Hi, people keep asking our retail customers for a floor robot that gets under low sofas and beds, so let's build one: a slim robot vacuum that also mops in the same pass. It's for flats with hard floors, thin rugs and pets, running daily while nobody's home. Plan on 60,000 a year. We're a components maker with our own lines and toolroom, so purpose-made parts are fine at that number. Buy in what's standard.

It has to pass under an 85 mm gap and be no more than 380 mm across with everything on it, and it must be able to turn round in any gap it drove into. Empty it should weigh under 3 kg, so anyone can carry it. It carries 300 ml of water and at least 250 ml of dust, runs 1.5 hours on a charge at normal suction, and is rated at 14.4 V and 40 W. I want at least 0.25 m/s and at least 1,200 Pa at the fan. It should clean right along a wall on either side. A touch of 5 N on furniture must be enough to make it turn away. It mustn't drive off stairs, and it has to notice door sills that are too high to climb.

Pet hair winds round everything, so whatever sweeps the floor, and whatever holds dust or water, must come out without tools. The top should stay flat, glossy and free of scratches after years of wiping. It also has to work with the dock and charger we already sell. The dock has two sprung contacts 87 mm apart and guides the robot home with 38 kHz infrared beams. The charger gives 19 V at 0.6 A through a 5.5 x 2.1 mm plug, which should fit straight into the robot too.

## Design

**What the floor and the furniture ask**

Full of water and some dust, the robot weighs about 2.8 kg. The worst steady load on the drive is a wet cloth dragged over a hard floor. Bin, tank and water press on it with about 6 N, which at a friction of 0.5 gives 3 N. Rolling adds some 2 N, so each wheel needs 5 N x 32.5 mm / 2 = 0.08 N m.

**Fitting it under the sofa**

1. **A round body of 158 mm radius.** A 320 mm square would sweep a 453 mm circle as it turns and jam in a gap it had entered. The wheels stand on the middle line, 3 mm behind the body's centre, so the rigid parts sweep only 333 mm.

2. **No turret.** A laser scanner adds about 20 mm to a 73 mm body and misses the 85 mm gap. A gyroscope and wheel encoders keep the lanes instead. Eight infrared pairs look out through the bumper's window band and three look down.

3. **Bin above tank, in one rear drawer.** Side by side they would hold as much, but the tank would wet half the cloth and put its water off centre. The tank takes the lower 27 mm and the bin the rest. The rails lie 0.6 mm below the drawer's runners, so its weight rests on the cloth.

4. **Fan ahead of the bin.** In the rear its 58 mm housing would take a fifth of the bin's 13,000 mm² floor. A flat duct over the roller leads to it from the bin's upper port. A second duct leads to seven vents of about 450 mm² in the left flank.

**Keeping the wheels on the floor**

5. **Sprung gear arms.** Fixed wheels lose their grip when the nose rides up a rug. Each arm is 49 mm long and drops 25 degrees, or 21 mm. The motor lies on the pivot's axis, so it only turns in place and the end of its lead moves by just 4 mm. The length follows from tyre radius 32.5 mm, motor sleeve 13.95 mm and a gap of 2.5 mm.

6. **Spring.** 9 N on a 25.5 mm horn gives 9 x 25.5 / 49 = 4.7 N at each tyre. Each tyre carries an estimated 6.9 N, so the arms rest on their upper stops on a flat floor. At full drop about 2.4 N is left, plus the arm's own weight.

7. **Four spur stages, 57:1.** The 3 W motor gives 6 mN m at 4,800 rpm, so 0.34 N m before losses against the 0.08 N m needed, at 84 rpm. Acetal and nylon gears alternate. At the 0.5 N m current limit, the last pinion's teeth carry 45 N over 4.9 mm, about 43 MPa. That is for a jam only: with some 7 N on it and a friction of 0.8, the tyre slips at about 0.18 N m.

**Getting the dirt in**

8. **Two side brushes.** One would leave the wall on the other side unswept. Each reaches from 172 mm to 28 mm off the centre line, past the body's flank and in front of the 142 mm mouth. Three stages of 44:12 give 49:1 and 152 rpm. A 1 W motor yields 63 mN m before losses, against 0.1 N at the tips x 72 mm = 7 mN m for each tuft.

9. **A roller with six rubber vanes,** 0.4 mm into the floor. Three 2:1 stages bring 9,500 rpm down to 1,190 and give 0.097 N m before losses. About 2 N of drag at 18.4 mm takes 0.037 N m. The driven end runs in a sealed ball bearing, the other on a steel pin in a bronze bush.

10. **Wicks instead of a pump.** Four felt wicks feed the cloth without power.

**Feeling furniture, sills and stairs**

11. **A bumper that slides 4 mm and yaws.** Only a tongue at its middle guides it sideways, so a slanting hit swings it and presses the near switch. A stainless leaf pushes it forward with 0.65 N/mm. Its lower strip reaches down to 13 mm above the floor to meet sills.

12. **The front stair sensor** looks down 38 mm ahead of the trailing caster's contact point, which leaves 0.13 s at full speed. Just after backing, while the caster still points ahead, it is only 19 mm. After backing or turning on the spot, the controller therefore keeps to half speed for 100 mm, which leaves at least 0.13 s again until the caster has swung round. With its trail of 9.5 mm, a caster that starts 1 degree off straight ahead comes within 5 degrees of trailing in about 75 mm; nothing senses that, so the distance it really takes has to be measured.

**Top, battery and wiring**

13. **A toughened glass disc, 290 x 2 mm.** An acrylic one would save about 170 g but scratches. ABS outgrows glass by (80 - 9) x 10⁻⁶ x 132 mm x 30 K = 0.28 mm at the tape's rim, so the glass sits on 0.5 mm of foam tape.

14. **Four 18650 cells, 14.4 V and 2.6 Ah,** lie flat ahead of the axle, partly under the main board. The rocker switch breaks the battery line and stops every drive. Battery and rocker leads have VH plugs, the roller's XH and the two charging leads ZE, so none of them fits a sensor's PH socket. Most leads run from the board's edges to the flanks, and each wheel motor's lead needs about 4 mm of slack for the arm.

**Making it at 60,000 a year**

That is 240 robots a working day, which rules out printing and justifies moulds.

- Chassis, shells, bin, tank and ducts: injection-moulded ABS with walls of mostly 1.6 to 2 mm and 0.6 degrees of draft. Where the mould's halves shut on each other over more than 3 mm, the edges lean 3.5 degrees.
- The chassis needs one slide, from the rear; top shell and bumper need two each.
- Gear cases for brushes and roller, arm lids, caster body and latch: moulded acetal, since they slide or turn on other parts, or carry parts that do.
- Window band, stair sensor panes, key cap and light guide: moulded polycarbonate.
- Top shell, bumper, key cap and light guide: lacquered from above with a UV-cured hard coat before assembly.
- Roller: sawn ABS tube with TPE vanes injected round it.
- Tyres, scraper, bumper strip, tank plug: compression-moulded rubber or silicone.
- Gaskets, wicks and cloth: die-cut. Bumper spring and charging pads: stamped.
- Bought: motors, blower, battery, bearings, pins, switches, glass, filter element, screws.

**Order of assembly and service**

1. Build wheel modules, roller gearbox, top, bin and tank aside.
2. Fit charging pads, stair sensors, rocker and caster to the chassis.
3. Lower in the roller gearbox and build up the brush gearboxes in their pockets. Fit the wheel modules from below, screw on their covers and hook the springs.
4. Fit exhaust duct, blower, suction duct and port gasket.
5. Fit sensors, bumper spring and main board.
6. Screw the top on with eight screws from below, then add bumper and lower strip.
7. Plug in the battery and close its door. Add roller, guard and brushes, and slide in bin and tank.

In use the guard unlatches, the brushes pull off and the drawer slides out by hand. Battery and wheels need a screwdriver.

**Check against the brief**

- 85 mm gap: met, 73.3 mm over the key bezel.
- 380 mm across: met, 322 mm long, 344 mm wide over the bristles, and 362 mm at most, from a bristle's tip slantwise to the far side of the body.
- Turning in any gap it entered: missed by up to 13 mm. The rigid parts fit into a gap of 320 mm but need 333 mm for a full turn; in between, the robot has to back out. The axle must move 333 / 2 - 322 / 2 = 5.5 mm forward and the bumper grow 1 mm wider on each side; wells and arms then need a new layout.
- Under 3 kg: met, an estimated 2.4 kg, of which the glass is 330 g.
- Water 300 ml: met, about 308 ml if the tank is filled level. The filling hole goes straight through the flat lid, and the plug's head lies in a pocket under the bin. With the head sunk into the lid, the hole's lower rim would lie 2.6 mm deeper and trap some 33 ml of air, so only about 275 ml would go in.
- Dust 250 ml: there is room for 214 ml below the filter and about 115 ml beside it; how much of that fills before flap or filter clogs is to be tested.
- 1.5 hours: 2.6 Ah / 1.7 A = 1.53 h. The current is an estimate, so to be tested. Full suction gives 1.1 h.
- 14.4 V and 40 W: met, 2.3 A x 14.4 V = 33 W at full suction, also an estimate.
- 0.25 m/s: met, 0.29 m/s.
- 1,200 Pa: met, 1,400 Pa by the blower's rating.
- Both walls: met, the bristles reach 12 mm past the body on each side.
- 5 N touch: 2.6 N from the spring and 0.5 N from the switches, without friction; to be tested.
- Stairs: to be tested. No sensor looks down at the rear, so the robot may only back over floor it has just crossed.
- Sills: missed at least from 11 to 13 mm. These pass under the strip but strike the chassis, whose pan lies 10 mm above the floor, and a caster of 11 mm radius can't roll up a step as high as its own axle. The strip must reach below the highest sill that the caster climbs, which has to be measured.
- Thin rugs: missed while mopping. Nothing lifts the cloth, so it wets every rug it crosses. The drawer needs a lift, or the buyer must say whether rugs may be taken up first; that is still open.
- Sweeping parts, bin and tank out without tools: met.
- Scratch-free top: met for the glass; the rim of shell and bumper, the bezel, the light guide and the key are plastic and can scratch. All but the chrome-plated bezel therefore have a UV-cured hard coat, and all need a wiping test.
- Dock and charger: pads 87 mm apart, a 5.5 x 2.1 mm socket and two 38 kHz receivers: met. Homing is to be tested. Whether the dock's contacts reach the pads, 8.5 mm above the floor and 48 mm behind the bumper's front, has to be worked out from the dock's drawing.

One weak spot I don't accept: the wicks have no valve, so a parked robot keeps wetting the floor, and someone can slip. The tank needs a valve that shuts whenever the robot stops or is switched off; how to drive it has to be worked out, and it may take up 308 - 300 = 8 ml at most.

Weak spots I accept: Charging at 0.5 A takes over five hours. At full speed the bumper uses up its travel in 14 ms, so an obstacle the infrared misses gets a firm knock. The roller does not float, which limits it to thin rugs. In the brush and roller gearboxes the middle mesh runs acetal on acetal and relies on its grease.

To the buyer: the model that follows doesn't have the valve yet, nor the axle further forward with its wider bumper, nor the deeper strip. All three hold up its release, and so does the question of the rugs.

design.py (build123d, millimetres) builds the pieces and their assembly, and ends with product, the parts list, where each made piece names the folder of its shop programs. Its other words: bodies: what moves as one, the first standing still; joins: how the copies of a body hold; joints: a tree, each at 0 in the pose drawn; after: joints that move first; flexible: thin and springy; stops: copies that meet at the end of a range; couples: gears, screws, belts and cables; followers: pushed along until they touch; rolls: how it runs on the floor; springs: their two ends; cables: drawn only; order: each copy with the way it comes from, and how far; show: about six seconds of the product at work; along: threaded on before the wire is fixed; bends: pressed aside as the other moves; in_place: wound, tied or threaded where it sits; yearly: how many are made in a year; spec: the ratings, loads, sizes and flows of such a product; turn: leaves its place by turning; drives: what moves each axis; tools: tool points with their payload. Part 1 of 4:

FILE: design.py
"""Slim robot vacuum and mop. It drives toward -y; +x is its left side."""

import functools
import math

from build123d import *


# Mouldings
WALL, THIN = 2, 1.6
DRAFT, SHUT_OFF = 0.6, 3.5  # of walls, and of the edges along which a mould's halves shut on each other
FILLET, THIN_FILLET, RIB_FILLET = WALL / 2, THIN / 2, WALL / 4  # inside corners
GAP = 0.3  # between mouldings that slide or lie in one another
PILOT, CLEAR, BOSS = 2.3, 3.2, 5.8  # for ST2.9 screws
SMALL_PILOT, SMALL_CLEAR, SMALL_BOSS, SUNK_HEAD = 1.7, 2.4, 4.8, 4.4  # for ST2.2 screws
SIDES = (1, -1)  # left, right

# Body
BODY_R, HEIGHT = 158, 72
PAN_Z, RIM_Z, CEILING_Z = 10, 24, 68
FLOOR_Z = PAN_Z + WALL
PLATE_R, PLATE_T, SEAT_R, RING_R = 145, 2, 146.3, 147.3
PLATE_Z = HEIGHT - PLATE_T
TAPE_R, TAPE_T, TAPE_SEAT_Z = (120, 132), 0.5, PLATE_Z - 0.4  # the glass presses on a ring of foam tape, which lets the shell expand under it
CROWN = [(152.3, 70.8), (153.8, 71.6), (155.2, 71.6), (157.5, 69)]  # the raised rim of shell and bumper
TUB_R, FRONT_R, FRONT_INSIDE_R, SHELF_Z, FRONT_TOP = 144, 151, 148.6, 20.8, 64  # the chassis behind the bumper
FRONT_FLAT_R, FRONT_FLAT_Y, REAR_FLAT_R, PAN_SLOPE = 133, -8, 130, 24  # where the pan starts to rise
SEAM_Y, SEAM_ANGLE = 1.5, 27  # the slanted ends of the rear shell
TOWERS = [(s * x, y) for x, y in ((52.5, -96), (86.5, -22), (142.5, 0), (116, 88)) for s in SIDES]
TOWER_D, TOWER_BORE, TOWER_TOP = 10.6, 7.2, 58
LEDGE_R, LEDGE_Z = 153.8, 66
VENT_YS, VENT_W, VENT_Z = range(50, 85, 5), 3.2, (33, 53.5)
JACK_X, JACK_Y, JACK_Z, JACK_WALL = -154.8, 24, 44, 2.2

# Keys
KEY_Y, BEZEL_L, BEZEL_W, KEY_L, KEY_W = -84, 50, 24, 41, 15
KEY_PIVOT_Z, KEY_TILT, KEY_PITCH, KEY_PLAY, TRUNNION_L = 66, 2, 24, 0.2, 2.5
KEY_BOARD, KEY_BOARD_Z, KEY_SCREW_PITCH = (26, 66), 59.6, 57
SMALL_BOARD_T = 1.2

# Bumper
BUMPER_TRAVEL, BUMPER_GAP, BUMPER_Z, FLARE, LIP_Z = 4, 6.6, 20.5, 1.5, 68.6
SWAY, SWAY_AT, BUMPER_YAW = 3.5, (0, -1), 0.8  # its ends' room to swing inward, and the centre of its inner edges
BUMPER_R, LIP_R = BODY_R + FLARE, RING_R + SWAY
BAND_TOP, BAND_ANGLE = 55, 85
BAND_PILOT = 1.9  # for ST2.2 screws in polycarbonate, which cracks round a tighter hole
BUFFER_Z, BUFFER_T, BUFFER_ANGLE = (23.5, 30), 1.5, 83
STRIP_Z, STRIP_LOW, STRIP_SCREW_R, STRIP_ANGLES, STRIP_NOTCHES = 17.5, 13, 156.4, (7.5, 33, 56, 79), (11.5, 24)
STRIP_SLOT = 1.2  # all but its middle two screws lie in slots along the arc, so much longer than wide, because strip and band shrink unequally
FIN_X, FIN_Z, FIN_STOP = 70, (55.4, 60.8), (-135.4, 54)  # the y and the top of the rib that each fin lands on
TONGUE_W, TONGUE_Y, SHOE_X, SHOE_Y = 2.4, -152.8, 134.5, -71
LEAF_T, LEAF_Y, LEAF_Z, LEAF_TOP, LEAF_SCREWS = 0.4, -147.6, 55.5, 63.6, [(7, -135), (-7, -135)]
LEAF_R, LEAF_ROOT, LEAF_ARM, LEAF_ANGLE, LEAF_TIP, LEAF_FLICK, LEAF_BAND = 2.5, 14, 33.5, 8, 4, 45, 5

# Sensors and switches
EYE_ANGLES, EYE_R, EYE_Z = (15, 40, 59, 80), 144.2, 46.5
SENSOR_BOARD, SENSOR_NOTCH, SENSOR_PITCH, SENSOR_LEAD_X, SENSOR_LEAD_PITCH = (22, 7), (6.6, 1.1), 10, 9.2, 1.6  # an eye's notches straddle its forks
RECEIVER_BOARD, RECEIVER_R, RECEIVER_Z, RECEIVER_PITCH = (36, 13), 145.4, 48.8, 18
CLIFF_ANGLES, CLIFF_R, CLIFF_SIZE, CLIFF_Z = (0, 71.3, -71.3), 144.5, (25, 6.6), (13.5, 23)
PANE_T, PRISM_ANGLE, SHAFT_W = 1.1, 30, 4.8  # the prisms turn both beams 18 degrees inward, to meet on the floor
BARB_ROOM = 0.25  # between a pane's barb and its board, so that it always clicks in
ROCKER_AT, ROCKER_Z, ROCKER_CUT = (-103.5, 48), 16, (19.2, 13)
BOOT_LIP, BOOT_GAP = 1, 0.8  # the lip of the boot, and its room under the rocker's bezel
SWITCH_HINGE, SWITCH_HOLES, SWITCH_REACH, SWITCH_PRESSED, SWITCH_T = (-5.4, 5.3), 6.5, 4.7, 6.1, 5.8  # 13 x 6 microswitch
BUMP_SWITCH_Y, BUMP_SWITCH_REACH = -108, (3.5, SWITCH_REACH)  # left and right: each lever stays behind its fin as the bumper swings

# Main board, battery and charging
BOARD_OUTLINE = [(84, -52, 3), (-84, -52, 3), (-84, -113.5, 2), (-62, -113.5, 2), (-38, -128, 3), (38, -128, 3), (62, -113.5, 2), (84, -113.5, 2)]
BOARD_Z, BOARD_T, BOARD_SCREWS = 52, 1.6, [(-46, -78.5), (22, -68), (19, -120)]
PLUG_PITCH, PLUG_Z = 2, 56  # JST PH side-entry sockets, but for those below
SERIES_PITCH = {"PH": PLUG_PITCH, "VH": 3.96, "XH": 2.5, "ZE": 1.5}
SOCKET_SERIES = {"battery": "VH", "rocker": "VH", "roller": "XH", "jack": "ZE", "pads": "ZE"}  # the whole current, the roller's 2 A and the charger's 19 V each have a plug that fits nowhere else
SOCKETS = {  # middle of the mouth, the way it faces, and its poles
    **{name: (x, -57, 90, poles) for name, x, poles in (("right drop", -77.5, 2), ("rocker", -69, 2), ("jack", -60.5, 2), ("battery", -50, 3), ("right wheel", -35, 6),
                                                       ("blower", 35, 4), ("left wheel", 51, 6), ("left drop", 77.5, 2))},
    **{f"{side} {name}": (s * 82, y, 90 - s * 90, 3) for s, side in zip(SIDES, ("left", "right")) for name, y in (("eye 4", -71), ("cliff", -80.2), ("eye 3", -89.4), ("eye 2", -98.6))},
    **{f"{side} {name}": (s * x, y, -90, poles) for s, side in zip(SIDES, ("left", "right")) for name, x, y, poles in (("eye 1", 31, -123, 3), ("brush", 46, -119, 2))},
    "roller": (-21, -54.5, 90, 2), "front cliff": (-19, -123, -90, 3), "receivers": (0, -123, -90, 4), "pads": (9.2, -121.5, -90, 2), "keys": (-24, KEY_Y, 0, 5)}
KEY_LEAD_X, KEY_LOOP = -11, (7.5, 7, -108)  # the key lead and its loop, which lets the top be lifted and unplugged
DOOR_OUTLINE = [(-62.5, -13, 4), (-62.5, -83, 4), (-43, -94, 4), (31.5, -94, 4), (31.5, -13, 4)]
DOOR_SCREWS, DOOR_TABS, DOOR_LABEL = [(-42.5, -86.5), (18.5, -86.5)], (-40, 9), (-58.5, 28, -71, -16)
BATTERY_BAY, BATTERY_TOP = (-59, 27, -82.3, -15), 32.6  # takes four 18650 cells side by side
CELL_D, PACK_L, PACK_X = 18.8, 66, -11
PACK_PLUG_AT, PACK_PLUG, PACK_PITCH = (-55.3, -40), (5.3, 9.9), 3  # Micro-Fit 3.0, three-way
PAD_X, PAD_Y, PAD_L, PAD_W, PAD_Z, PAD_T, PAD_TAB, PAD_FOLD = 43.5, -115.5, 22, 16, 9, 0.5, 6, 3
BLADE_W, BLADE_H = 2.8, 12  # 2.8 x 0.5 tab for a push-on receptacle, DIN 46244
SKID_AT, SKID_ANGLE, SKID_SIZE = (67, -118), 32, (15, 10.5)

# Caster
CASTER_Y, CASTER_WELL, CASTER_ROOF, CASTER_TOP, CASTER_TRAIL = -116, 47, 32.2, 41, 9.5
CASTER_R, CASTER_W, STEM_D, STEM_L, CASTER_PIN, CASTER_THROAT = 11, 21, 4, 15.5, 30, 1.85

# Drive wheels; the arm's own axes are u toward the axle, v up and w outboard
TRACK, TYRE_R, TYRE_W, BLOCKS, HUB_R = 206, 32.5, 18, 32, 28
LUGS, LUG = 6, (0.9, 8, 2.8)  # key the tyre to its hub
PIVOT_Y, ARM_L, ARM_X, ARM_SEAM, ARM_W, ARM_DROP = -46, 49, 112.5, 11.5, 14.5, 25
AXLE_Y = PIVOT_Y + ARM_L
ARM_OUTLINE = [(0, 0, 14.3), (ARM_L, 0, 13.8), (42, 13, 4.5), (12, 7.5, 10)]
ARM_SCREWS, SLEEVE_R, SLEEVE_L, STUB_D = [(11, -11), (23.5, 13.6), (41.5, 13.9)], 13.95, 22.2, 8
HORN = [(0, 8, 5), (0, 25.5, 4)]  # takes the spring and stops the arm
HORN_V, FINGER_V, FINGER_ANGLE, FINGER_W, FINGER_L, SPRING_L = HORN[1][1], 25, 30, 1.5, 7.5, 64
WELL_X, WELL_Y, WELL_ROOF = (92, 113.4, 127.9), (-61, -35.2, 19), 50
COVER_OUTLINE = [(65, -26.5, 12), (65, -71, 8), (112, -71, 6), (126.5, -62.5, 2), (138.7, -26.5, 1)]
COVER_SCREWS = [(73.5, -64.5, PAN_Z), (118, -64.2, PAN_Z), (132, -34.5, PAN_Z + 0.8), (87.8, -30.2, PAN_Z)]

# Gears: module, teeth of the pinion, teeth of the wheel, profile shift
WHEEL_STAGES = [(0.5, 12, 32, 0.3), (0.5, 12, 32, 0.3), (0.6, 12, 36, 0.3), (0.7, 12, 32, 0.3)]
BRUSH_STAGE, ROLLER_STAGE = (0.5, 12, 44, 0.3), (0.6, 15, 30, 0.15)
BACKLASH, PIN_D, PIN_L, GEAR_BORE = 0.05, 2, 12, 2.1
PIN_SEAT, PIN_SLOT = PIN_D + 0.06, 0.4  # a pin's seat in a lid, and how much longer than wide it is where it is a slot
WHEEL_GEAR_W = [(2.3, 5.1, 8.6), (5.6, 8.4, 12.1), (12.1, 8.9, 3.3)]  # back of the wheel, its face, end of the pinion
WHEEL_PIN_W, AXLE_GEAR_W, BEARING_W = (0, 1.6, 1.6), (3.5, 8.4), -4.4
GEAR_FACE, GEAR_STEP, GEAR_W, BOX_SEAM = 2.8, 3.3, 2, 12.1  # three-stage boxes
BOX_PIN_W, MOTOR_PAD, MOTOR_WASHER = (0.8, -0.8), 2.2, (5, 2.2, 0.3)

# Side brushes
BRUSH_X, BRUSH_Y, BRUSH_R, BRUSH_TURNS = 100, -86, 72, (22, 40)
BRUSH_HUB_D, BRUSH_Z, SOCKET_R, TUFT_D, TUFT_HOLE, TUFT_Z = 22, (3.3, 9.5), (11, 18.5), 4.2, 4.3, 6.4
TUFT_RAKE = 10  # the tufts point down, so that their outer 20 mm lie bent on the floor
DISH_R, DISH_DEPTH, COLLAR_D = 27, 3, 22
BRUSH_BOX_Z, BRUSH_BOX_R, BRUSH_BOX_ANGLE, BRUSH_EAR, BRUSH_PEG = 17.3, 13.5, 35, 17.4, (4.8, 5.4)  # the oblong peg enters only where it clicks
DETENT, DETENT_HOLE = 0.4, 2  # two pips click into a cross hole and hold the hub on its peg

# Roller
ROLLER_Y, ROLLER_Z, ROLLER_R, ROLLER_L, VANES, VANE_TWIST = 31, 18, 18.4, 130, 6, 45  # the vanes press 0.4 into the floor
TUBE_D, TUBE_WALL, ROLLER_PEG, BLOCK, BLOCK_X = 18, 1.5, 4.8, 12, (68, 77.5)
TUNNEL_X, TUNNEL_R, THROAT_X, THROAT_Z = (-70.9, 72.2), 19.5, 52, (35, 47)
ROLLER_BEARING, ROLLER_BEARING_W, ROLLER_BOSS_D = (15, 10, 4), -2.8, 18.6  # sealed 6700 at the driven end
ROLLER_BOX_X, ROLLER_BOX_ANGLE, ROLLER_EARS = -76, 42, [(-19.5, 5), (47.5, 18)]  # ears: ahead of and above the roller's axis
ROLLER_EAR_ROOTS = (0, 30)
GUARD, GUARD_Z, MOUTH = (-75.6, 84, 7, 63.3), 6, (-71, 71, 11.5, 48.2)
GUARD_SCREWS, GUARD_LATCH_X, GUARD_HOOK_X, CATCH_Z = [(x, 56.5) for x in (-62, -22, 22, 62)], 42, 48, 24
GUARD_LATCH_W, GUARD_WINDOW = 12.6, 4.9  # a latch at its root, and how far ahead of the rear edge the window under it starts

# Air path
FAN_AT, FAN_Z, FAN_EARS = (42, -14), (38.5, 54.5), [(82.5, -5), (66, -42), (13, 4)]
DUCT_Z, DUCT_X, DUCT_EARS = (56.5, 66), 56, [(-27, 17), (24, -44)]
EXHAUST_Z, EXHAUST_LOW, EXHAUST_FALL, EXHAUST_R = (40.5, 54), 31, (79, 88), 155.3  # past the roller its floor falls, so that it widens to the vents
EXHAUST_EARS = [((120, 45.5), EXHAUST_LOW), ((84, 27), EXHAUST_Z[0])]
DUCT_EAR_ROOTS, EXHAUST_EAR_ROOTS = [(-18, 30), (32, -30)], [(120, 56), (74, 27)]
EXHAUST_BANKS = [(79, 18), (79, 34), (87, 42), (97, 42), (110, 52), (152, 45.5)], [(55.5, 18), (55.5, 44), (72, 61), (86, 61), (104, 78), (136, 84.5)]
GASKET_T = 4

# Bin, tank and mop
BAY_X, BAY_Y, BAY_CHAMFER, RAIL_Z = 98, 66, 18, 28.8
BIN_WALL, BIN_Y, BIN_TOP = 1.8, 68.3, 65.5
BIN_Z = RAIL_Z + BIN_WALL
FLOAT = 0.6  # the rails lie so far below tank and bin, whose whole weight therefore presses the cloth on the floor
FILTER, FILTER_Z, SILL_Z, FILTER_PEGS = (-56, 56, 75.2, 122.6), 49, 57, [(s * 44, 72) for s in SIDES]
FILTER_WALL, FILTER_INSET, FILTER_DEPTH, FILTER_SEAL = 1.3, 2.8, 6, 2
CLIP_X, CLIP_Y, CLIP_W, CLIP_Z, LIFT_Y = 63, 96, 8, 56, 112  # the filter cover's clips, and its finger tab
FLAP_X, FLAP_Y, FLAP_Z, FLAP_OPEN = 56.6, 71.8, 49.5, 66
LATCH_X, LATCH_Y, LATCH_Z, LATCH_TRAVEL, HOOK_TOP = 14, (133.5, 142.2), 40, 3, 69.4
TRAY_X, TRAY_Y, TRAY_LIP = 11, 156.6, 6  # a finger presses the latch down in this tray, and draws the bin by its lip
TANK_Z, TANK_PEGS, FILLER_AT, WICKS = 4, [(72, 108), (-72, 108)], (0, 112), [(x, 84) for x in (-66, -22, 22, 66)]
PLUG_ROOM = (24.4, 2.6)  # the pocket under the bin for the plug's head; sunk into the lid, the filling hole would trap air
EAR_X, RUNNER_Y, WICK_PROUD = 95.8, (88, 116), 1.5  # tank and bin share the rails
CLASP_X, CLASP_Y, CLASP_W, CLASP_Z = 94, 102, 10, 42  # hook the tank to the bin
MOP_X, MOP_Y, MOP_NOTCH, CLOTH_T = 137.5, (49, 64.5), (79, 89), 3
HOOK_TAPES = [((s * 68, 114), -s * 30) for s in SIDES]

# Motors' lengths, and springs: outside diameter, wire, fitted length
WHEEL_MOTOR_L, BRUSH_MOTOR_L, ROLLER_MOTOR_L = 30.8, 12.3, 37.8
WHEEL_SPRING, LATCH_SPRING = (7.5, 0.8, SPRING_L), (5, 0.5, BIN_TOP - 1.5 - BIN_Z - BIN_WALL)


# Sketches and features that the pieces share

def polar(r, angle, about=(0, 0)):
    return about[0] + r * math.cos(math.radians(angle)), about[1] + r * math.sin(math.radians(angle))


def taper(length, draft=DRAFT):
    return length * math.tan(math.radians(draft))


def outline(*corners):
    """A polygon of corners (x, y) or (x, y, radius)."""
    face = Face(Wire.make_polygon([c[:2] for c in corners]))
    for corner in (c for c in corners if c[2:] and c[2]):
        face = face.fillet_2d(corner[2], [face.vertices().sort_by_distance((*corner[:2], 0))[0]])
    return face


def rect(x0, x1, y0, y1, r=0, grow=0):
    r = r and max(r + grow, 0.5)
    return outline((x0 - grow, y0 - grow, r), (x1 + grow, y0 - grow, r), (x1 + grow, y1 + grow, r), (x0 - grow, y1 + grow, r))


def centred(length, width, r=0, at=(0, 0)):
    return rect(at[0] - length / 2, at[0] + length / 2, at[1] - width / 2, at[1] + width / 2, r)


def disc(d, at=(0, 0)):
    return Face(Wire.make_circle(d / 2, Plane((*at[:2], 0))))


def hull(circles, grow=0):
    """The outline drawn taut round circles (x, y, radius), which are listed anticlockwise."""
    pairs = list(zip(circles, circles[1:] + circles[:1]))
    normals = [math.degrees(math.atan2(b[1] - a[1], b[0] - a[0]) - math.acos((a[2] - b[2]) / math.dist(a[:2], b[:2]))) for a, b in pairs]
    edges = []
    for k, (a, b) in enumerate(pairs):
        start, sweep = normals[k - 1], (normals[k] - normals[k - 1]) % 360
        edges.append(Edge.make_three_point_arc(*(polar(a[2] + grow, start + sweep * t, a) for t in (0, 0.5, 1))))
        edges.append(Edge.make_line(polar(a[2] + grow, normals[k], a), polar(b[2] + grow, normals[k], b)))
    return Face(Wire(edges))


def oval(length, width):
    return hull([(0, s * (length - width) / 2, width / 2) for s in SIDES])


def grown(face, by):
    return Face(face.outer_wire().offset_2d(by, kind=Kind.INTERSECTION)) if by else face


def pad(face, z0, z1, draft=DRAFT):
    """The sketch, true to size at z0, extruded to z1 and narrowing on its way."""
    base = Plane((0, 0, z0), z_dir=(0, 0, math.copysign(1, z1 - z0)))
    with BuildPart() as feature:
        extrude(face.moved(Pos(Z=z0)), amount=abs(z1 - z0), dir=base.z_dir)
    solid = feature.solid()
    sides = [f for f in solid.faces() if abs(f.normal_at().Z) < 0.5]
    return solid.draft(sides, base, draft) if draft else solid


def prism(face, z0, z1):
    return pad(face, z0, z1, 0)


def block(x0, x1, y0, y1, z0, z1):
    return Solid.make_box(abs(x1 - x0), abs(y1 - y0), abs(z1 - z0), Plane((min(x0, x1), min(y0, y1), min(z0, z1))))


def post(d, z0, z1, at=(0, 0), draft=DRAFT):
    base, end = Plane((*at[:2], z0), z_dir=(0, 0, math.copysign(1, z1 - z0))), d / 2 - abs(z1 - z0) * math.tan(math.radians(draft))
    return Solid.make_cone(d / 2, end, abs(z1 - z0), base) if draft else Solid.make_cylinder(d / 2, abs(z1 - z0), base)


def rod(d, z0, z1, at=(0, 0)):
    return post(d, z0, z1, at, 0)


def edges_at(shape, z):
    return shape.edges().filter_by(lambda edge: all(abs((edge @ t).Z - z) < 0.01 for t in (0, 0.3, 1)))


def sharp_edges(solid, inside):
    """Its inside corners, or its outside ones."""
    normals = {}
    for face in solid.faces():
        for edge in face.edges():
            normals.setdefault(edge, []).append(face.normal_at(edge @ 0.5))
    return ShapeList(edge for edge, (a, *b) in normals.items() if b and a.get_angle(b[0]) > 30 and solid.is_inside(edge @ 0.5 + (a - b[0]).normalized() * 0.05) == inside)


def rounded(pocket, r, open_at):
    """A pocket whose edges are rounded, but for those of its mouth; cut away, it leaves fillets."""
    pocket = pocket.solid()
    mouth = edges_at(pocket, open_at)
    return pocket.fillet(r, [edge for edge in sharp_edges(pocket, False) if edge not in mouth])


def coved(solids, r):
    """The solids joined, with a fillet in each inside corner."""
    joined = (Part() + solids).solid()
    return joined.fillet(r, sharp_edges(joined, True))


def standing(solids, ground, r):
    """What the solids add to the ground, with fillets round their roots."""
    return coved([*solids, ground], r) - ground


def rooted(face, z0, z1, r):
    """A pad with a fillet round its root."""
    return standing([pad(face, z0, z1)], prism(centred(400, 400), z0, z0 - math.copysign(9, z1 - z0)), r)


def turned(*profile, at=(0, 0), arc=360, middle=-90):
    """The profile of corners (r, z) or (r, z, radius), revolved about an upright axis."""
    with BuildPart() as feature:
        revolve(outline(*profile).moved(Location(Plane.XZ)), Axis.Z, arc)
    return feature.solid().moved(Location((*at[:2], 0), middle - arc / 2))


def along_x(face, x0, x1):
    """A sketch in y and z, extruded along x."""
    return prism(face, x0, x1).moved(Location(Plane.YZ))


def along_y(face, y0, y1, draft=0):
    """A sketch in x and z, extruded along y."""
    return pad(face, -y0, -y1, draft).moved(Location(Plane.XZ))


def countersink(at, z, depth, way=1):
    """For an ST2.2 countersunk screw whose head lies at z and which points along way."""
    head, shank = SUNK_HEAD / 2, SMALL_CLEAR / 2
    return turned(*((r, z + way * h) for r, h in ((0, -2), (head, -2), (head, 0.1), (shank, 0.1 + head - shank), (shank, depth), (0, depth))), at=at)


def both_sides(*solids):
    return [*solids, *(s.mirror(Plane.YZ) for s in solids)]


def cut(*solids):
    add(list(solids), mode=Mode.SUBTRACT)


def keep(solid):
    add(solid, mode=Mode.INTERSECT)


def common(solid, *others):
    with BuildPart() as shared:
        add(solid)
        for other in others:
            keep(other)
    return shared.part


def facing(angle, r, z=0):
    """A place on the front arc, angle degrees left of straight ahead; its -y points outward."""
    return Rot(Z=angle) * Pos(0, -r, z)


def teeth(module, count, shift):
    """A 20 degree involute gear with a tooth on +x."""
    pitch, pressure = module * count / 2, math.radians(20)
    base, root, tip = pitch * math.cos(pressure), pitch + module * (shift - 1.25), pitch + module * (shift + 0.95)
    thickness = module * (math.pi / 2 + 2 * shift * math.tan(pressure)) - BACKLASH
    involute = lambda angle: math.tan(angle) - angle
    half = lambda r: math.degrees(thickness / (2 * pitch) + involute(pressure) - involute(math.acos(min(base / r, 1))))
    flank = (root, (max(root, base) + tip) / 2, tip)
    edges = []
    for k in range(count):
        up, down, following = ([polar(r, n * 360 / count + s * half(r)) for r in flank] for n, s in ((k, -1), (k, 1), (k + 1, -1)))
        edges += [Edge.make_three_point_arc(*up), Edge.make_line(up[2], down[2]), Edge.make_three_point_arc(*down[::-1]), Edge.make_line(down[0], following[0])]
    return Face(Wire(edges))


def pinion_teeth(stage):
    return teeth(stage[0], stage[1], stage[3])


def wheel_teeth(stage):
    return teeth(stage[0], stage[2], -stage[3])


def centres(stage):
    return stage[0] * (stage[1] + stage[2]) / 2


def ratio(stages):
    return math.prod(stage[2] / stage[1] for stage in stages)


def meshed(axes, stages, output_turn):
    """How far each shaft of a train, from the motor on, is turned so that its teeth lie in the gaps of the next."""
    turns = [output_turn]
    for driver, driven, stage in zip(axes[-2::-1], axes[::-1], stages[::-1]):
        line = math.degrees(math.atan2(driver[1] - driven[1], driver[0] - driven[0]))
        turns.insert(0, line + 180 + 180 / stage[1] - (turns[0] - line) * stage[2] / stage[1])
    return turns


# Places that follow from the sizes
SECOND_PIN = ARM_L - centres(WHEEL_STAGES[3]) - centres(WHEEL_STAGES[2])
FIRST_PIN_ANGLE = math.degrees(math.acos(SECOND_PIN / 2 / centres(WHEEL_STAGES[0])))
WHEEL_AXES = [(0, 0), polar(centres(WHEEL_STAGES[0]), FIRST_PIN_ANGLE), (SECOND_PIN, 0), (ARM_L - centres(WHEEL_STAGES[3]), 0), (ARM_L, 0)]
BRUSH_AXES = [(k * centres(BRUSH_STAGE), 0) for k in (3, 2, 1, 0)]
ROLLER_AXES = [polar(k * centres(ROLLER_STAGE), ROLLER_BOX_ANGLE) for k in (3, 2, 1, 0)]
BRUSH_EARS = [(-BRUSH_EAR, 0), (BRUSH_AXES[0][0] + BRUSH_EAR, 0)]
SMALL_MOTOR_SCREW, BIG_MOTOR_SCREW, EAR_W = 8.5, 8, 3.3
WHEEL_MOTOR_SCREWS = [polar(s * SMALL_MOTOR_SCREW, FIRST_PIN_ANGLE + 90) for s in SIDES]
BRUSH_MOTOR_SCREWS = [polar(s * SMALL_MOTOR_SCREW, 90, BRUSH_AXES[0]) for s in SIDES]
ROLLER_MOTOR_SCREWS = [polar(s * BIG_MOTOR_SCREW, ROLLER_BOX_ANGLE + 90, ROLLER_AXES[0]) for s in SIDES]
ROLLER_LID_SCREWS = [polar(s * 10.5, ROLLER_BOX_ANGLE + 90, polar(1.5 * centres(ROLLER_STAGE), ROLLER_BOX_ANGLE)) for s in SIDES]
ROLLER_OUTLINE = [(0, 0, 12), (*ROLLER_AXES[0], 14)]
BRUSH_OUTLINE = [(0, 0, BRUSH_BOX_R), (*BRUSH_AXES[0], BRUSH_BOX_R)]
BRUSH_SWELL = [(u, 0, BRUSH_BOX_R + 2.4) for u in (0, 20)]
BUMPER_AT = (0, FLARE - BUMPER_TRAVEL)
STRIP_SCREWS = [polar(STRIP_SCREW_R, s * a - 90, BUMPER_AT) for a in STRIP_ANGLES for s in SIDES]
KEY_SCREWS = [(0, KEY_Y + s * KEY_SCREW_PITCH / 2) for s in SIDES]
SPRING_X, SPRING_Z, SPRING_Y = ARM_X + (ARM_SEAM + ARM_W) / 2, TYRE_R + HORN_V, PIVOT_Y + 4.2
FINGER_X, DROP_SWITCH_Y, DROP_SWITCH_Z = ARM_X - FINGER_L / 2, PIVOT_Y - 0.3 + SWITCH_PRESSED, WELL_ROOF + THIN
TUNNEL_Y = ROLLER_Y + TUNNEL_R
PACK_Y, PACK_Z = (BATTERY_BAY[2] + BATTERY_BAY[3]) / 2, BATTERY_TOP - CELL_D / 2
ROCKER_FACE, EYE_WAIST = ROCKER_Z - BOOT_GAP, SENSOR_BOARD[1] / 2 - SENSOR_NOTCH[1]
DROP_SWITCHES = [(s * FINGER_X + SWITCH_REACH, DROP_SWITCH_Y) for s in SIDES]
TUFT_AXIS = Plane((sum(SOCKET_R) / 2, 0, TUFT_Z), x_dir=(0, 1, 0), z_dir=Vector(1, 0, 0).rotate(Axis.Y, TUFT_RAKE))
JACK_PLACE = Location(Plane((JACK_X, JACK_Y, JACK_Z), x_dir=(0, 0, 1), z_dir=(-1, 0, 0)))


# Chassis

def beside_seam(way, shift=0):
    """The plan behind (1) or ahead of (-1) the slanted seam between bumper and rear shell."""
    y = lambda x: SEAM_Y + shift + (x - BODY_R) * math.tan(math.radians(SEAM_ANGLE))
    return outline((-175, y(175)), (-120, y(120)), (120, y(120)), (175, y(175)), (175, way * 175), (-175, way * 175))


def rising(flat_r, z, at=(0, 0)):
    """All that lies above a pan which is flat at z and rises beyond flat_r."""
    return turned((0, z), (flat_r, z), (flat_r + 50, z + 50 * math.tan(math.radians(PAN_SLOPE))), (flat_r + 50, 80), (0, 80), at=at)


@functools.cache
def above_pan(lift):
    """All that lies above the front pan with its two brush dishes, raised by lift."""
    z = PAN_Z + lift
    with BuildPart() as room:
        add(rising(FRONT_FLAT_R, z, (0, FRONT_FLAT_Y)))
        cut(*both_sides(turned((0, z - 1), (DISH_R + 2.5, z - 1), (DISH_R - 7.5, z + DISH_DEPTH, 12), (0, z + DISH_DEPTH), at=(BRUSH_X, BRUSH_Y))))
    return room.part


def front_tub():
    lean = taper(FRONT_TOP - RIM_Z)
    outside = turned((0, 5), (TUB_R - 10, 5), (TUB_R - 0.1, CLIFF_Z[0]), (TUB_R, SHELF_Z, RIB_FILLET), (FRONT_R, SHELF_Z), (FRONT_R, RIM_Z), (FRONT_R - lean, FRONT_TOP), (0, FRONT_TOP))
    inside = turned((0, FLOOR_Z), (TUB_R - 5, FLOOR_Z, WALL), (TUB_R - WALL - 0.1, CLIFF_Z[0] + 1, WALL), (TUB_R - WALL, CLIFF_Z[1]), (FRONT_INSIDE_R, CLIFF_Z[1], FILLET),
                    (FRONT_INSIDE_R + taper(HEIGHT - CLIFF_Z[1]), HEIGHT), (0, HEIGHT))
    with BuildPart() as tub:
        add([outside, *(pad(hull(BRUSH_SWELL), SHELF_Z + 1 - BRUSH_BOX_Z, -10).moved(brush_box_place(s)) for s in SIDES)])  # swells round the brush gears
        keep(above_pan(0))
        nests = [common(pad(hull(BRUSH_OUTLINE, 0.7), CLIFF_Z[1] + 1 - BRUSH_BOX_Z, -10).moved(brush_box_place(s)), rising(FRONT_FLAT_R, FLOOR_Z, (0, FRONT_FLAT_Y))) for s in SIDES]
        cut(common(inside, above_pan(WALL)), *(common(rounded(nest, FILLET, CLIFF_Z[1] + 1), above_pan(WALL)) for nest in nests))
        cut(*(prism(centred(SENSOR_BOARD[0] + 0.3, SENSOR_BOARD[1] + 0.2, 0.5), CLIFF_Z[1], CLIFF_Z[1] + 2).moved(facing(a, CLIFF_R)) for a in CLIFF_ANGLES))  # flat seats for the cliff boards
        keep(pad(beside_seam(-1, WALL), 0, HEIGHT))
        cut(pad(beside_seam(1, -0.6), HEIGHT, RIM_Z))
    return tub.part


def rear_pan():
    lip_r = BODY_R - WALL - 0.2
    with BuildPart() as pan:
        add(turned((0, 5), (BODY_R, 5), (BODY_R, RIM_Z), (lip_r, RIM_Z), (lip_r, RIM_Z + 2), (0, RIM_Z + 2)))
        keep(rising(REAR_FLAT_R, PAN_Z))
        keep(pad(beside_seam(1), RIM_Z + 3, 0))
        room = rising(REAR_FLAT_R - 0.4, FLOOR_Z)
        cut(common(rounded(common(room, rod(2 * (lip_r - 1.5), 0, 40)), FILLET, 40), pad(beside_seam(1, 2.2), 40, 0)), common(room, post(2 * (TUB_R - WALL - 0.4), 40, 0)))
        cut(prism(beside_seam(-1, 2.6), RIM_Z, 40))
    return pan.part


def arch_side(y, z, r, draft):
    """Round about an axis along x, and open down to the pan."""
    foot = r / math.cos(math.radians(draft)) + taper(z - 5, draft)
    return Face(Wire([Edge.make_line((y - foot, 5), (y + foot, 5)), Edge.make_line((y + foot, 5), polar(r, draft, (y, z))),
                      Edge.make_three_point_arc(*(polar(r, a, (y, z)) for a in (draft, 90, 180 - draft))), Edge.make_line(polar(r, 180 - draft, (y, z)), (y - foot, 5))]))


def arch(y, z, r, x0, x1):
    """A vault with draft on all four sides."""
    return common(along_x(arch_side(y, z, r, DRAFT), x0 - 1, x1 + 1), pad(rect(x0, x1, y - r - 3, y + r + 3), 5, 75))


def doorway(y, z, r, inner, outer):
    """An arch from a room through a wall whose outer face is at x = outer on the pan. The mould's halves shut on its jambs and its bevelled nose, which therefore lean."""
    way = math.copysign(1, outer - inner)
    face, nose = outer - way * (taper(z - 5) - 0.1), taper(r, SHUT_OFF) + 0.2
    half = [(inner, r + 1), (face - way, r + 1), (face + way * nose, r - nose)]
    plan = outline(*[*((x, y + w) for x, w in half), *((x, y - w) for x, w in half[::-1])][::-int(way)])
    return common(along_x(arch_side(y, z, r, SHUT_OFF), inner - 9, inner + 9), pad(grown(plan, taper(z - 5, SHUT_OFF)), 5, z + r + 1, SHUT_OFF))


def well_plan(grow=0):
    inner, middle, outer = WELL_X
    return grown(outline((inner, WELL_Y[0]), (outer, WELL_Y[0]), (outer, WELL_Y[2]), (middle - 3, WELL_Y[2]), (middle - 3, AXLE_Y), (inner, AXLE_Y)), grow)


def wheel_well(grow):
    """The room for the left tyre and gear arm."""
    return [arch(AXLE_Y, TYRE_R, TYRE_R + 1.2 + grow, WELL_X[0] - grow, WELL_X[1] + grow), pad(well_plan(grow), 5, WELL_ROOF + grow)]


def tunnel(grow):
    """The room for the roller, the pocket for its bearing block, and the throat that rises behind it."""
    x0, x1, top = TUNNEL_X[0] - grow, TUNNEL_X[1] + grow, ROLLER_Z + TUNNEL_R + grow
    slope = outline((ROLLER_Y - 1, 5), (TUNNEL_Y + 9, 5), (TUNNEL_Y + 9, THROAT_Z[1] + grow), (TUNNEL_Y - 3, THROAT_Z[1] - 2 + grow), (ROLLER_Y - 1, top - 0.5))
    r = TUNNEL_R - 0.2 + grow
    vault = outline((ROLLER_Y - r - taper(ROLLER_Z - 5), 5), (TUNNEL_Y + 9, 5), (TUNNEL_Y + 9, ROLLER_Z + r), (ROLLER_Y - r + taper(r), ROLLER_Z + r, r))
    return [common(along_x(vault, x0 - 1, x1 + 1), pad(rect(x0, x1, 0, TUNNEL_Y + grow), 5, 60)),
            pad(rect(x1 - 4, BLOCK_X[1] + 4.6 + grow, ROLLER_Y - BLOCK / 2 - GAP - grow, ROLLER_Y + BLOCK / 2 + GAP + grow), 5, ROLLER_Z + BLOCK / 2 + 0.1 + grow),
            common(along_x(slope, -70, 70), pad(rect(-THROAT_X - grow, THROAT_X + grow, 0, TUNNEL_Y + grow), 5, 60))]


def bay_plan(x, y, chamfer=BAY_CHAMFER, r=0):
    return outline((-x, 175), (-x, y + chamfer, r), (chamfer - x, y, r), (x - chamfer, y, r), (x, y + chamfer, r), (x, 175))


def rear_core():
    """The dirt passage and the guard's two catch windows, which the rear slide forms."""
    return [along_y(rect(-THROAT_X + 0.6, THROAT_X - 0.6, *THROAT_Z, FILLET), BAY_Y + 1, TUNNEL_Y - 1),
            *both_sides(along_y(rect(GUARD_LATCH_X - 7, GUARD_LATCH_X + 7, CATCH_Z, CATCH_Z + 4), BAY_Y + 1, BAY_Y - 3.2))]


def cliff_shafts():
    """One for each emitter and one for each phototransistor, with an opaque wall between them."""
    shaft = pad(rect(0.8, CLIFF_SIZE[0] / 2 + 0.5, -SHAFT_W / 2, SHAFT_W / 2), CLIFF_Z[1] + 0.01, CLIFF_Z[0] + PANE_T)
    return [s.moved(facing(a, CLIFF_R)) for a in CLIFF_ANGLES for s in both_sides(shaft)]


def pane_seats():
    seat = pad(rect(0.5, CLIFF_SIZE[0] / 2 + 0.15, -CLIFF_SIZE[1] / 2, CLIFF_SIZE[1] / 2), CLIFF_Z[0] + PANE_T, 5, -DRAFT)
    return [s.moved(facing(a, CLIFF_R)) for a in CLIFF_ANGLES for s in both_sides(seat)]


def lower_bay():
    return pad(bay_plan(BAY_X + taper(RAIL_Z - 5), BAY_Y - taper(RAIL_Z - 5), r=WALL + taper(RAIL_Z - 5)), 5, RAIL_Z - FLOAT)


def drive_ways():
    """The bearings of the gear arms, the ways for their motors and for the roller's gearbox, and the slots for the battery door's tabs and the guard's hooks."""
    return [*both_sides(doorway(PIVOT_Y, TYRE_R, SLEEVE_R - 0.05, WELL_X[0] + 3, WELL_X[0] - THIN), doorway(PIVOT_Y, TYRE_R, STUB_D / 2 + 0.1, WELL_X[2] - 3, WELL_X[2] + THIN),
                        pad(rect(72, WELL_X[0] - 1.4, PIVOT_Y - 14.5, PIVOT_Y + 12.8), FLOOR_Z + 5.5, 5, -SHUT_OFF), block(GUARD_HOOK_X - 5.3, GUARD_HOOK_X + 5.3, GUARD[2] - 0.2, GUARD[2] + 2.4, 5, FLOOR_Z + 1)),
            block(ROLLER_BOX_X - BOX_SEAM - THIN - 0.2, ROLLER_BOX_X + 0.1, ROLLER_Y - 13.5, ROLLER_Y + 12.3, 5, FLOOR_Z + 1), doorway(ROLLER_Y, ROLLER_Z, 5, TUNNEL_X[0] + 3, TUNNEL_X[0] - WALL),
            block(ROLLER_BOX_X, TUNNEL_X[0] - WALL - 0.05, ROLLER_Y - ROLLER_BOSS_D / 2, ROLLER_Y + ROLLER_BOSS_D / 2, 5, FLOOR_Z + 1),
            *(block(x - 5.3, x + 5.3, BATTERY_BAY[3] - 1, DOOR_OUTLINE[0][1], FLOOR_Z, FLOOR_Z + WALL + 0.6) for x in DOOR_TABS)]


def horn_edge(z):
    """The y of the horn's rear edge at height z when the arm hangs."""
    (_, low, root), (_, high, tip) = HORN
    narrowing = math.asin((root - tip) / (high - low))
    lean = math.radians(ARM_DROP) - narrowing
    return PIVOT_Y + (root + low * math.sin(narrowing) + (z - TYRE_R) * math.sin(lean)) / math.cos(lean)


def horn_slots():
    """For the horn and the finger of each gear arm; the slanted end is the arm's lower stop."""
    low, high = WELL_ROOF - 1, WELL_ROOF + 3
    return both_sides(block(ARM_X - FINGER_L - 1, WELL_X[2] - 0.6, WELL_Y[0] + 0.6, PIVOT_Y + 0.7, low, high)
                      + along_x(outline((PIVOT_Y, low), (horn_edge(low), low), (horn_edge(high), high), (PIVOT_Y, high)), ARM_X + ARM_SEAM - 1, WELL_X[2] - 0.6))


def brush_box_place(side):
    return Location((side * BRUSH_X, BRUSH_Y, BRUSH_BOX_Z), -90 - side * (90 - BRUSH_BOX_ANGLE))


def screw_posts():
    """Bosses that are screwed into from above: place, foot, top, pilot and outside diameter."""
    roof, low = BATTERY_TOP + 1, PAN_Z + 1
    large = [(tuple((brush_box_place(s) * Pos(*ear)).position)[:2], FLOOR_Z + (DISH_DEPTH - 1) * (ear[0] < 0) - 0.5, BRUSH_BOX_Z + BOX_SEAM - WALL) for s in SIDES for ear in BRUSH_EARS]
    large += [((ROLLER_BOX_X - EAR_W, ROLLER_Y - u), low, ROLLER_Z + v) for u, v in ROLLER_EARS]
    large += [(at, low, FAN_Z[0] - 1) for at in FAN_EARS]
    large += [(at, foot, DUCT_Z[0]) for at, foot in zip(DUCT_EARS, (low, roof))]
    large += [(at, low, z) for at, z in EXHAUST_EARS]
    large += [(at, foot, BOARD_Z) for at, foot in zip(BOARD_SCREWS, (roof, roof, CASTER_ROOF + 1))]
    return [(*p, PILOT, BOSS) for p in large] + [(at, CASTER_ROOF + 1, LEAF_Z, SMALL_PILOT, SMALL_BOSS) for at in LEAF_SCREWS]

@functools.cache
def make_chassis():
    door, cover = outline(*DOOR_OUTLINE), outline(*COVER_OUTLINE)
    eyes = [facing(s * a, EYE_R) for a in EYE_ANGLES for s in SIDES]
    cliffs, receivers = [facing(a, CLIFF_R) for a in CLIFF_ANGLES], facing(0, RECEIVER_R)
    half_cliff, bay_top = CLIFF_SIZE[0] / 2 + THIN, CEILING_Z - GAP
    with BuildPart() as chassis:
        add([front_tub(), rear_pan()])

        # Wheel wells, towers and the bin bay's wall with the dirt passage stand on the sloping pan
        floor = rod(500, 0, FLOOR_Z)
        slope = rod(2 * REAR_FLAT_R + 90, 0, RIM_Z + 9) - rising(REAR_FLAT_R - 0.4, FLOOR_Z)
        with BuildPart(mode=Mode.PRIVATE) as uprights:
            anchor = rect(SPRING_X - 1.6, SPRING_X + 1.6, WELL_Y[2] + 0.5, SPRING_Y + SPRING_L + 9)  # of the spring
            add(both_sides(standing([*wheel_well(THIN), pad(anchor, 5, DROP_SWITCH_Z)], floor, THIN_FILLET), pad(anchor, 5, SPRING_Z + 4)))
            cut(*both_sides(block(SPRING_X - 3, SPRING_X + 3, 0, SPRING_Y + SPRING_L, DROP_SWITCH_Z, 70),
                            block(SPRING_X - 3, SPRING_X + 3, SPRING_Y + SPRING_L + 3, SPRING_Y + SPRING_L + 5, SPRING_Z + 1, 70)))
            for at in TOWERS:
                tower = post(TOWER_D, 5, TOWER_TOP, at)
                root = standing([tower], slope, FILLET)
                add([tower, common(root, block(-BODY_R, BODY_R, SEAM_Y, BODY_R, 0, RIM_Z - 1))] if abs(at[1] - SEAM_Y) < TOWER_D else root)
            bay = [common(pad(bay_plan(BAY_X + 2.6, BAY_Y - 2.6, BAY_CHAMFER + 1.5), 5, bay_top), block(-BODY_R, BODY_R, 0, 135, 0, HEIGHT)),
                   pad(rect(TUNNEL_X[0] - WALL, TUNNEL_X[1] + WALL, TUNNEL_Y, BAY_Y - 1), PAN_Z + 1, THROAT_Z[0]),
                   pad(rect(-THROAT_X - 1.7, THROAT_X + 1.7, TUNNEL_Y - 2, BAY_Y - 1), THROAT_Z[0] - 1, THROAT_Z[1] + 1.7)]
            add(common(standing(bay, slope, FILLET), post(2 * (BODY_R - WALL - GAP), 5, 70)))
            keep(rising(REAR_FLAT_R, PAN_Z + 1))
        add(uprights.part)

        # Seats of the wheel covers and the battery door, battery bay, caster well, roller tunnel and switch recess
        add(both_sides(common(prism(grown(cover, 1.6), 5, 30), above_pan(1) - above_pan(2 * WALL))))
        add([prism(grown(door, WALL), PAN_Z + 1, FLOOR_Z + WALL), rooted(rect(*BATTERY_BAY, 2, 1.9), FLOOR_Z + WALL, BATTERY_TOP + WALL, RIB_FILLET),
             rooted(disc(CASTER_WELL + 2 * THIN, (0, CASTER_Y)), FLOOR_Z, CASTER_ROOF + WALL, FILLET), rooted(disc(2 * STEM_D + 0.4, (0, CASTER_Y)), CASTER_ROOF + WALL, CASTER_TOP, FILLET),
             rooted(centred(27.2, 22.2, 2, ROCKER_AT), FLOOR_Z, ROCKER_Z + WALL, RIB_FILLET)])
        add(common(rooted(disc(CASTER_WELL + 2 * THIN - 2 * taper(WALL), (0, CASTER_Y)), FLOOR_Z + WALL, FLOOR_Z + 2 * WALL, FILLET), prism(grown(door, WALL), PAN_Z, RIM_Z)))
        *vault, throat = tunnel(WALL)
        add([standing(vault, floor, FILLET), throat - floor])

        # Cliff sensor pockets, and forks for the upright boards
        add([pad(rect(-half_cliff, half_cliff, -CLIFF_SIZE[1] / 2 - 1.8, 2.2, 1), CLIFF_Z[1], CLIFF_Z[0]).moved(at) for at in cliffs])
        add([common(pad(rect(-half_cliff, half_cliff, 1.9, CLIFF_SIZE[1] / 2 + THIN), 5, CLIFF_Z[1]).moved(at), above_pan(1)) for at in cliffs])
        add([block(0.1 - SENSOR_NOTCH[0] / 2, SENSOR_NOTCH[0] / 2 - 0.1, EYE_WAIST + 0.25, EYE_WAIST + 2.25, CLIFF_Z[1] - 1, CLIFF_Z[1] + SMALL_BOARD_T).moved(at) for at in cliffs])  # key each board by its notch
        wall = EYE_R - FRONT_INSIDE_R - 0.05
        fork = pad(outline((1, wall - 1), (4.5, wall - 1), (4.5, wall), (3, wall, THIN_FILLET), (3, 1.9), (1, 1.9)), CLIFF_Z[1] - 1, EYE_Z + SENSOR_BOARD[1] / 2)
        add([s.moved(at) for at in eyes for s in both_sides(fork)])
        add([s.moved(receivers) for s in both_sides(pad(rect(15.2, 17.8, -3.4, 1.9), CLIFF_Z[1] - 1, RECEIVER_Z + 3))])

        # The ribs that stop the bumper, brush collars, plinths and ramps of the charging pads, and skids
        rib = rect(FIN_X - THIN, FIN_X + THIN, FIN_STOP[0] - taper(FIN_STOP[1] - RIM_Z), -132.4)
        add(both_sides(prism(rib, SHELF_Z, RIM_Z), pad(rib, RIM_Z, FIN_STOP[1])))
        add(both_sides(post(COLLAR_D, PAN_Z + DISH_DEPTH + 1, PAN_Z, (BRUSH_X, BRUSH_Y))))
        cut(*both_sides(prism(centred(PAD_L + 8, PAD_W + 8, 5, (PAD_X, PAD_Y)), 5, PAN_Z + 0.4)))
        edge = PAD_Y - PAD_W / 2
        ramp = outline((edge + 1, PAN_Z + 1), (edge - 3.6, PAN_Z + 1), (edge - 3.6, PAN_Z + 0.3), (edge - 1.3, PAD_Z), (edge + 1, PAD_Z))
        add(both_sides(prism(centred(PAD_L, PAD_W, 2, (PAD_X, PAD_Y)), PAD_Z, PAN_Z + 1), along_x(ramp, PAD_X - 8.5, PAD_X + 8.5)))
        length, half = SKID_SIZE[0], SKID_SIZE[1] / 2
        skid = common(prism(centred(*SKID_SIZE, 1) + disc(5, (0, half)), 5, 20), along_x(outline((-half, PAN_Z + 0.6), (half - 2, PAN_Z - 1.4), (length, PAN_Z - 1.4), (length, 13), (-half, 13)), -length, length))
        add(both_sides(skid.moved(Location(SKID_AT, SKID_ANGLE)) - above_pan(1)))

        # Bosses, shoulders under the main board, and pegs for the wheel-drop switches
        in_dishes = len(BRUSH_EARS) * len(SIDES)
        add([post(d + 2 * taper(top - foot), foot, top, at) for at, foot, top, _, d in screw_posts()[:in_dishes:2]])
        add([rooted(disc(d + 2 * taper(top - FLOOR_Z), at), FLOOR_Z, top, RIB_FILLET) for at, _, top, _, d in screw_posts()[1:in_dishes:2]])
        add([rooted(disc(d + 2 * taper(top - foot - 1), at), foot + 1, top, RIB_FILLET) for at, foot, top, _, d in screw_posts()[in_dishes:]])
        add(both_sides(*(post(SMALL_BOSS + 0.4, z + WALL + 0.5, z + 10, (x, y)) for x, y, z in COVER_SCREWS)) + [rooted(disc(SMALL_BOSS + 0.4, at), FLOOR_Z + WALL, PAN_Z + 10, RIB_FILLET) for at in DOOR_SCREWS])
        for (x, y, z), wall in zip(COVER_SCREWS[2:], (WELL_X[2] + 1, WELL_X[0] - 1)):  # webs tie the two bosses beside a well to its wall
            add(both_sides(pad(rect(*sorted((x, wall)), y - 2.2, y + 2.2), z + WALL + 0.5, z + 10)))
        x, y, z = COVER_SCREWS[3]
        add(both_sides(pad(rect(x - 1.6, x + 0.8, y, TOWERS[2][1] - TOWER_BORE / 2), z + WALL + 0.5, z + 10)))  # and the inner one to its tower
        at, foot, top, *_ = screw_posts()[5]
        add(pad(hull([(*at, 2.2), (*TOWERS[3], 2.2)]), foot, top - 0.5))  # ties the roller gearbox's front boss to the tower beside it
        add([pad(centred(2.2, TOWER_D + 5, at=at), PAN_Z + 1, BOARD_Z) for at in TOWERS[:2]])
        add([rod(1.9, DROP_SWITCH_Z - 1, DROP_SWITCH_Z + 5, (x + s * SWITCH_HOLES / 2, y)) for x, y in DROP_SWITCHES for s in SIDES])

        # The rooms that open downward
        cut(*both_sides(rounded(Part() + wheel_well(0), RIB_FILLET, 5)))
        *vault, throat = tunnel(0)
        cut(rounded(Part() + vault, FILLET, 5), rounded(throat, FILLET, 5))
        ribs = [[pad(rect(x0, x1, y - THIN / 2, y + THIN / 2), BATTERY_TOP + 1, PACK_Z - 6) for y in (PACK_Y - 20, PACK_Y + 20)]  # locate the pack, and keep room for its lead and plug
                for x0, x1 in ((BATTERY_BAY[0] - 1, PACK_X - 2 * CELL_D - 1.6), (PACK_X + 2 * CELL_D - 0.3, BATTERY_BAY[1] + 1))]
        cut(rounded(pad(rect(*BATTERY_BAY, 2), PAN_Z, BATTERY_TOP) - ribs[0], RIB_FILLET, PAN_Z) - ribs[1], prism(door, 5, FLOOR_Z), rounded(post(CASTER_WELL, PAN_Z - 1, CASTER_ROOF, (0, CASTER_Y)), FILLET, PAN_Z - 1),
            pad(centred(24.2, 19, 2, ROCKER_AT), PAN_Z - 1, ROCKER_Z), rounded(pad(rect(*TUNNEL_X, TUNNEL_Y + WALL, GUARD[3] + GAP), 5, THROAT_Z[0] - WALL), FILLET, 5),
            *(post(TOWER_BORE, 5, TOWER_TOP - WALL, at) for at in TOWERS), turned((0, 9), (6, 9), (3, PAN_Z + 0.8), (0, PAN_Z + 0.8), at=(0, -1)),
            *both_sides(post(COLLAR_D - 2 * WALL, PAN_Z - 1, PAN_Z + DISH_DEPTH, (BRUSH_X, BRUSH_Y))))
        cut(*both_sides(prism(cover, 5, 30) - above_pan(WALL)))

        # Bin bay with its rails
        cut(lower_bay(), pad(bay_plan(BAY_X + taper(70 - RAIL_Z), BAY_Y - taper(70 - RAIL_Z), r=WALL + taper(70 - RAIL_Z)), 70, RAIL_Z - FLOAT))
        add(both_sides(prism(outline((BAY_X + 1, BAY_Y + BAY_CHAMFER + 2), (BAY_X + 1, 118), (BAY_X - 2, 120), (BAY_X - 4, 116), (BAY_X - 4, BAY_Y + BAY_CHAMFER + 2)), RAIL_Z - FLOAT - WALL, RAIL_Z - FLOAT)))
        cut(*rear_core(), pad(rect(-DUCT_X - GAP - 0.1, DUCT_X + GAP + 0.1, BAY_Y - 6, BAY_Y + 3), 70, DUCT_Z[0]))

        # Ways for the drives, and for the gear arms' horns and fingers
        cut(*drive_ways())
        cut(*horn_slots())

        # Openings in the pan
        cut(*cliff_shafts(), *pane_seats(), prism(centred(*ROCKER_CUT, at=ROCKER_AT), ROCKER_Z - 1, ROCKER_Z + 3),
            prism(grown(centred(*PACK_PLUG, at=PACK_PLUG_AT), 0.15), BATTERY_TOP - 1, BATTERY_TOP + 3), post(STEM_D + 0.3, CASTER_ROOF - 1, CASTER_TOP, (0, CASTER_Y)),
            *(block(x - 5.3, x + 5.3, DOOR_OUTLINE[0][1], BATTERY_BAY[3] + 5, FLOOR_Z, FLOOR_Z + WALL + 0.6) for x in DOOR_TABS),
            *both_sides(rod(11, PAN_Z, BRUSH_BOX_Z, (BRUSH_X, BRUSH_Y)),
                        *(prism(centred(PAD_TAB + 0.4, 1.2, at=(PAD_X, PAD_Y + s * (PAD_W / 2 + 0.6))), 5, FLOOR_Z + 1) for s in SIDES),
                        prism(centred(1.2, BLADE_W + 0.4, at=(PAD_X - PAD_L / 2 - 0.6, PAD_Y)), 5, FLOOR_Z + 1)))
        lead_in = outline((GUARD[3] - 1, PAN_Z - 1), (GUARD[3] + 1.9, PAN_Z - 1), (GUARD[3] - 1, PAN_Z + 7))  # for the guard's latches
        cut(*both_sides(along_x(lead_in, GUARD_LATCH_X - 7, GUARD_LATCH_X + 7)))

        # Notches in the front wall for the sensors, the bumper's spring and its fins
        cut(*(s.moved(at) for at in eyes for s in both_sides(pad(centred(4.6, 5, at=(SENSOR_PITCH / 2 + 0.2, -6)), 70, EYE_Z - 2.5))),
            *(s.moved(receivers) for s in both_sides(pad(centred(8, 6, at=(RECEIVER_PITCH / 2, -4.5)), 70, EYE_Z - 4))))
        cut(pad(rect(-38, 38, -156, -141), 70, LEAF_Z + 0.5), *both_sides(pad(rect(FIN_X - 2.5, FIN_X + 2.5, -140, -126), 70, FIN_STOP[1])))
        cut(*(block(-4, 4, -SMALL_BOARD_T - 0.05, 0.05, EYE_Z - EYE_WAIST, 55).moved(at) for at in eyes),
            block(-RECEIVER_BOARD[0] / 2 - 0.2, RECEIVER_BOARD[0] / 2 + 0.2, -SMALL_BOARD_T - 0.05, 0.05, RECEIVER_Z - RECEIVER_BOARD[1] / 2, 60).moved(receivers))

        # Screw holes
        cut(*(post(pilot, top, max(foot + 0.5, top - 8 * pilot), at) for at, foot, top, pilot, _ in screw_posts()),
            *(rod(CLEAR, TOWER_TOP - 3, TOWER_TOP + 1, at) for at in TOWERS), *(post(SMALL_PILOT, PAN_Z, PAN_Z + 11, at) for at in DOOR_SCREWS),
            *both_sides(*(post(SMALL_PILOT, z, z + 11, (x, y)) for x, y, z in COVER_SCREWS)))
    return chassis.part


@functools.cache
def make_left_wheel_cover():
    inner, middle, outer = WELL_X
    edge_y = -40
    with BuildPart() as cover:
        add(prism(grown(outline(*COVER_OUTLINE), -0.2), 5, 30))
        keep(above_pan(0))
        cut(above_pan(WALL))
        # Saddles close the gear arm's two bearings
        for x0, x1, r in ((inner - 1.9, inner - 0.05, SLEEVE_R - 0.05), (outer - 0.5, outer + 1.5, STUB_D / 2 + 0.1)):
            saddle = common(pad(rect(x0, x1, PIVOT_Y - 2 * r, PIVOT_Y + 2 * r), PAN_Z + 1.6, TYRE_R - r / 3), along_x(arch_side(PIVOT_Y, TYRE_R, r - 0.15, SHUT_OFF), x0 - 1, x1 + 1))
            add(saddle - along_x(disc(2 * r, (PIVOT_Y, TYRE_R)), x0 - 1, x1 + 1))
        cut(prism(outline((inner, WELL_Y[1], 1.5), (middle - 3, WELL_Y[1]), (middle - 3, edge_y, 1.5), (outer, edge_y, 1.5), (outer, 0), (inner, 0)), 5, 20))
        cut(*(countersink((x, y), z, 5) for x, y, z in COVER_SCREWS), turned((0, 9), (3, 9), (2, PAN_Z + 1.2), (0, PAN_Z + 1.2), at=(125.5, -55)))
    return cover.part


def make_right_wheel_cover():
    with BuildPart() as cover:
        add(mirror(make_left_wheel_cover(), Plane.YZ, mode=Mode.PRIVATE))
    return cover.part


def make_battery_door():
    edge = DOOR_OUTLINE[0][1]
    with BuildPart() as door:
        add(prism(grown(outline(*DOOR_OUTLINE), -0.2), PAN_Z, FLOOR_Z))
        tab = outline((edge - 2.6, FLOOR_Z - 1), (edge - 0.2, FLOOR_Z - 1), (edge - 0.2, FLOOR_Z + 0.15), (edge + 2.4, FLOOR_Z + 0.15), (edge + 2.4, FLOOR_Z + 1.2), (edge - 2.6, FLOOR_Z + 1.6))
        add([along_x(tab, x - 5, x + 5) for x in DOOR_TABS])
        cut(prism(rect(*DOOR_LABEL, 1.5), PAN_Z - 1, PAN_Z + 0.3), *(countersink(at, PAN_Z, 3) for at in DOOR_SCREWS))
    return door.part


def make_battery_pad():
    with BuildPart() as foam:
        with BuildSketch():
            RectangleRounded(60, 50, 4)
        extrude(amount=3)
    return foam.part


def make_charging_pad(folded=True):
    """Its two tabs pass up through the pan and are folded over; its lead is pushed onto the blade."""
    y, r, top = PAD_W / 2, PAD_T, FLOOR_Z - PAD_Z
    bend = math.pi / 2 * (r + PAD_T / 2)
    outer, inner = [(y + r + PAD_T, top + PAD_T, r + PAD_T), (y - PAD_FOLD, top + PAD_T)], [(y - PAD_FOLD, top), (y + r, top, r)]
    if not folded:
        outer, inner = [(y + r + PAD_T, top - r + bend + PAD_FOLD)], [(y + r, top - r + bend + PAD_FOLD)]
    with BuildPart() as contact:
        add(prism(centred(PAD_L, PAD_W, 2), -PAD_T, 0))
        tab = along_x(outline((y - 1, -PAD_T), (y + r + PAD_T, -PAD_T, r + PAD_T), *outer, *inner, (y + r, 0, r), (y - 1, 0)), -PAD_TAB / 2, PAD_TAB / 2)
        x = -PAD_L / 2
        blade = outline((x + 1, -PAD_T), (x + 1, 0), (x - r, 0, r), (x - r, BLADE_H), (x - r - PAD_T, BLADE_H), (x - r - PAD_T, -PAD_T, r + PAD_T))
        add([tab, tab.mirror(Plane.XZ), along_y(blade, -BLADE_W / 2, BLADE_W / 2)])
    return contact.part
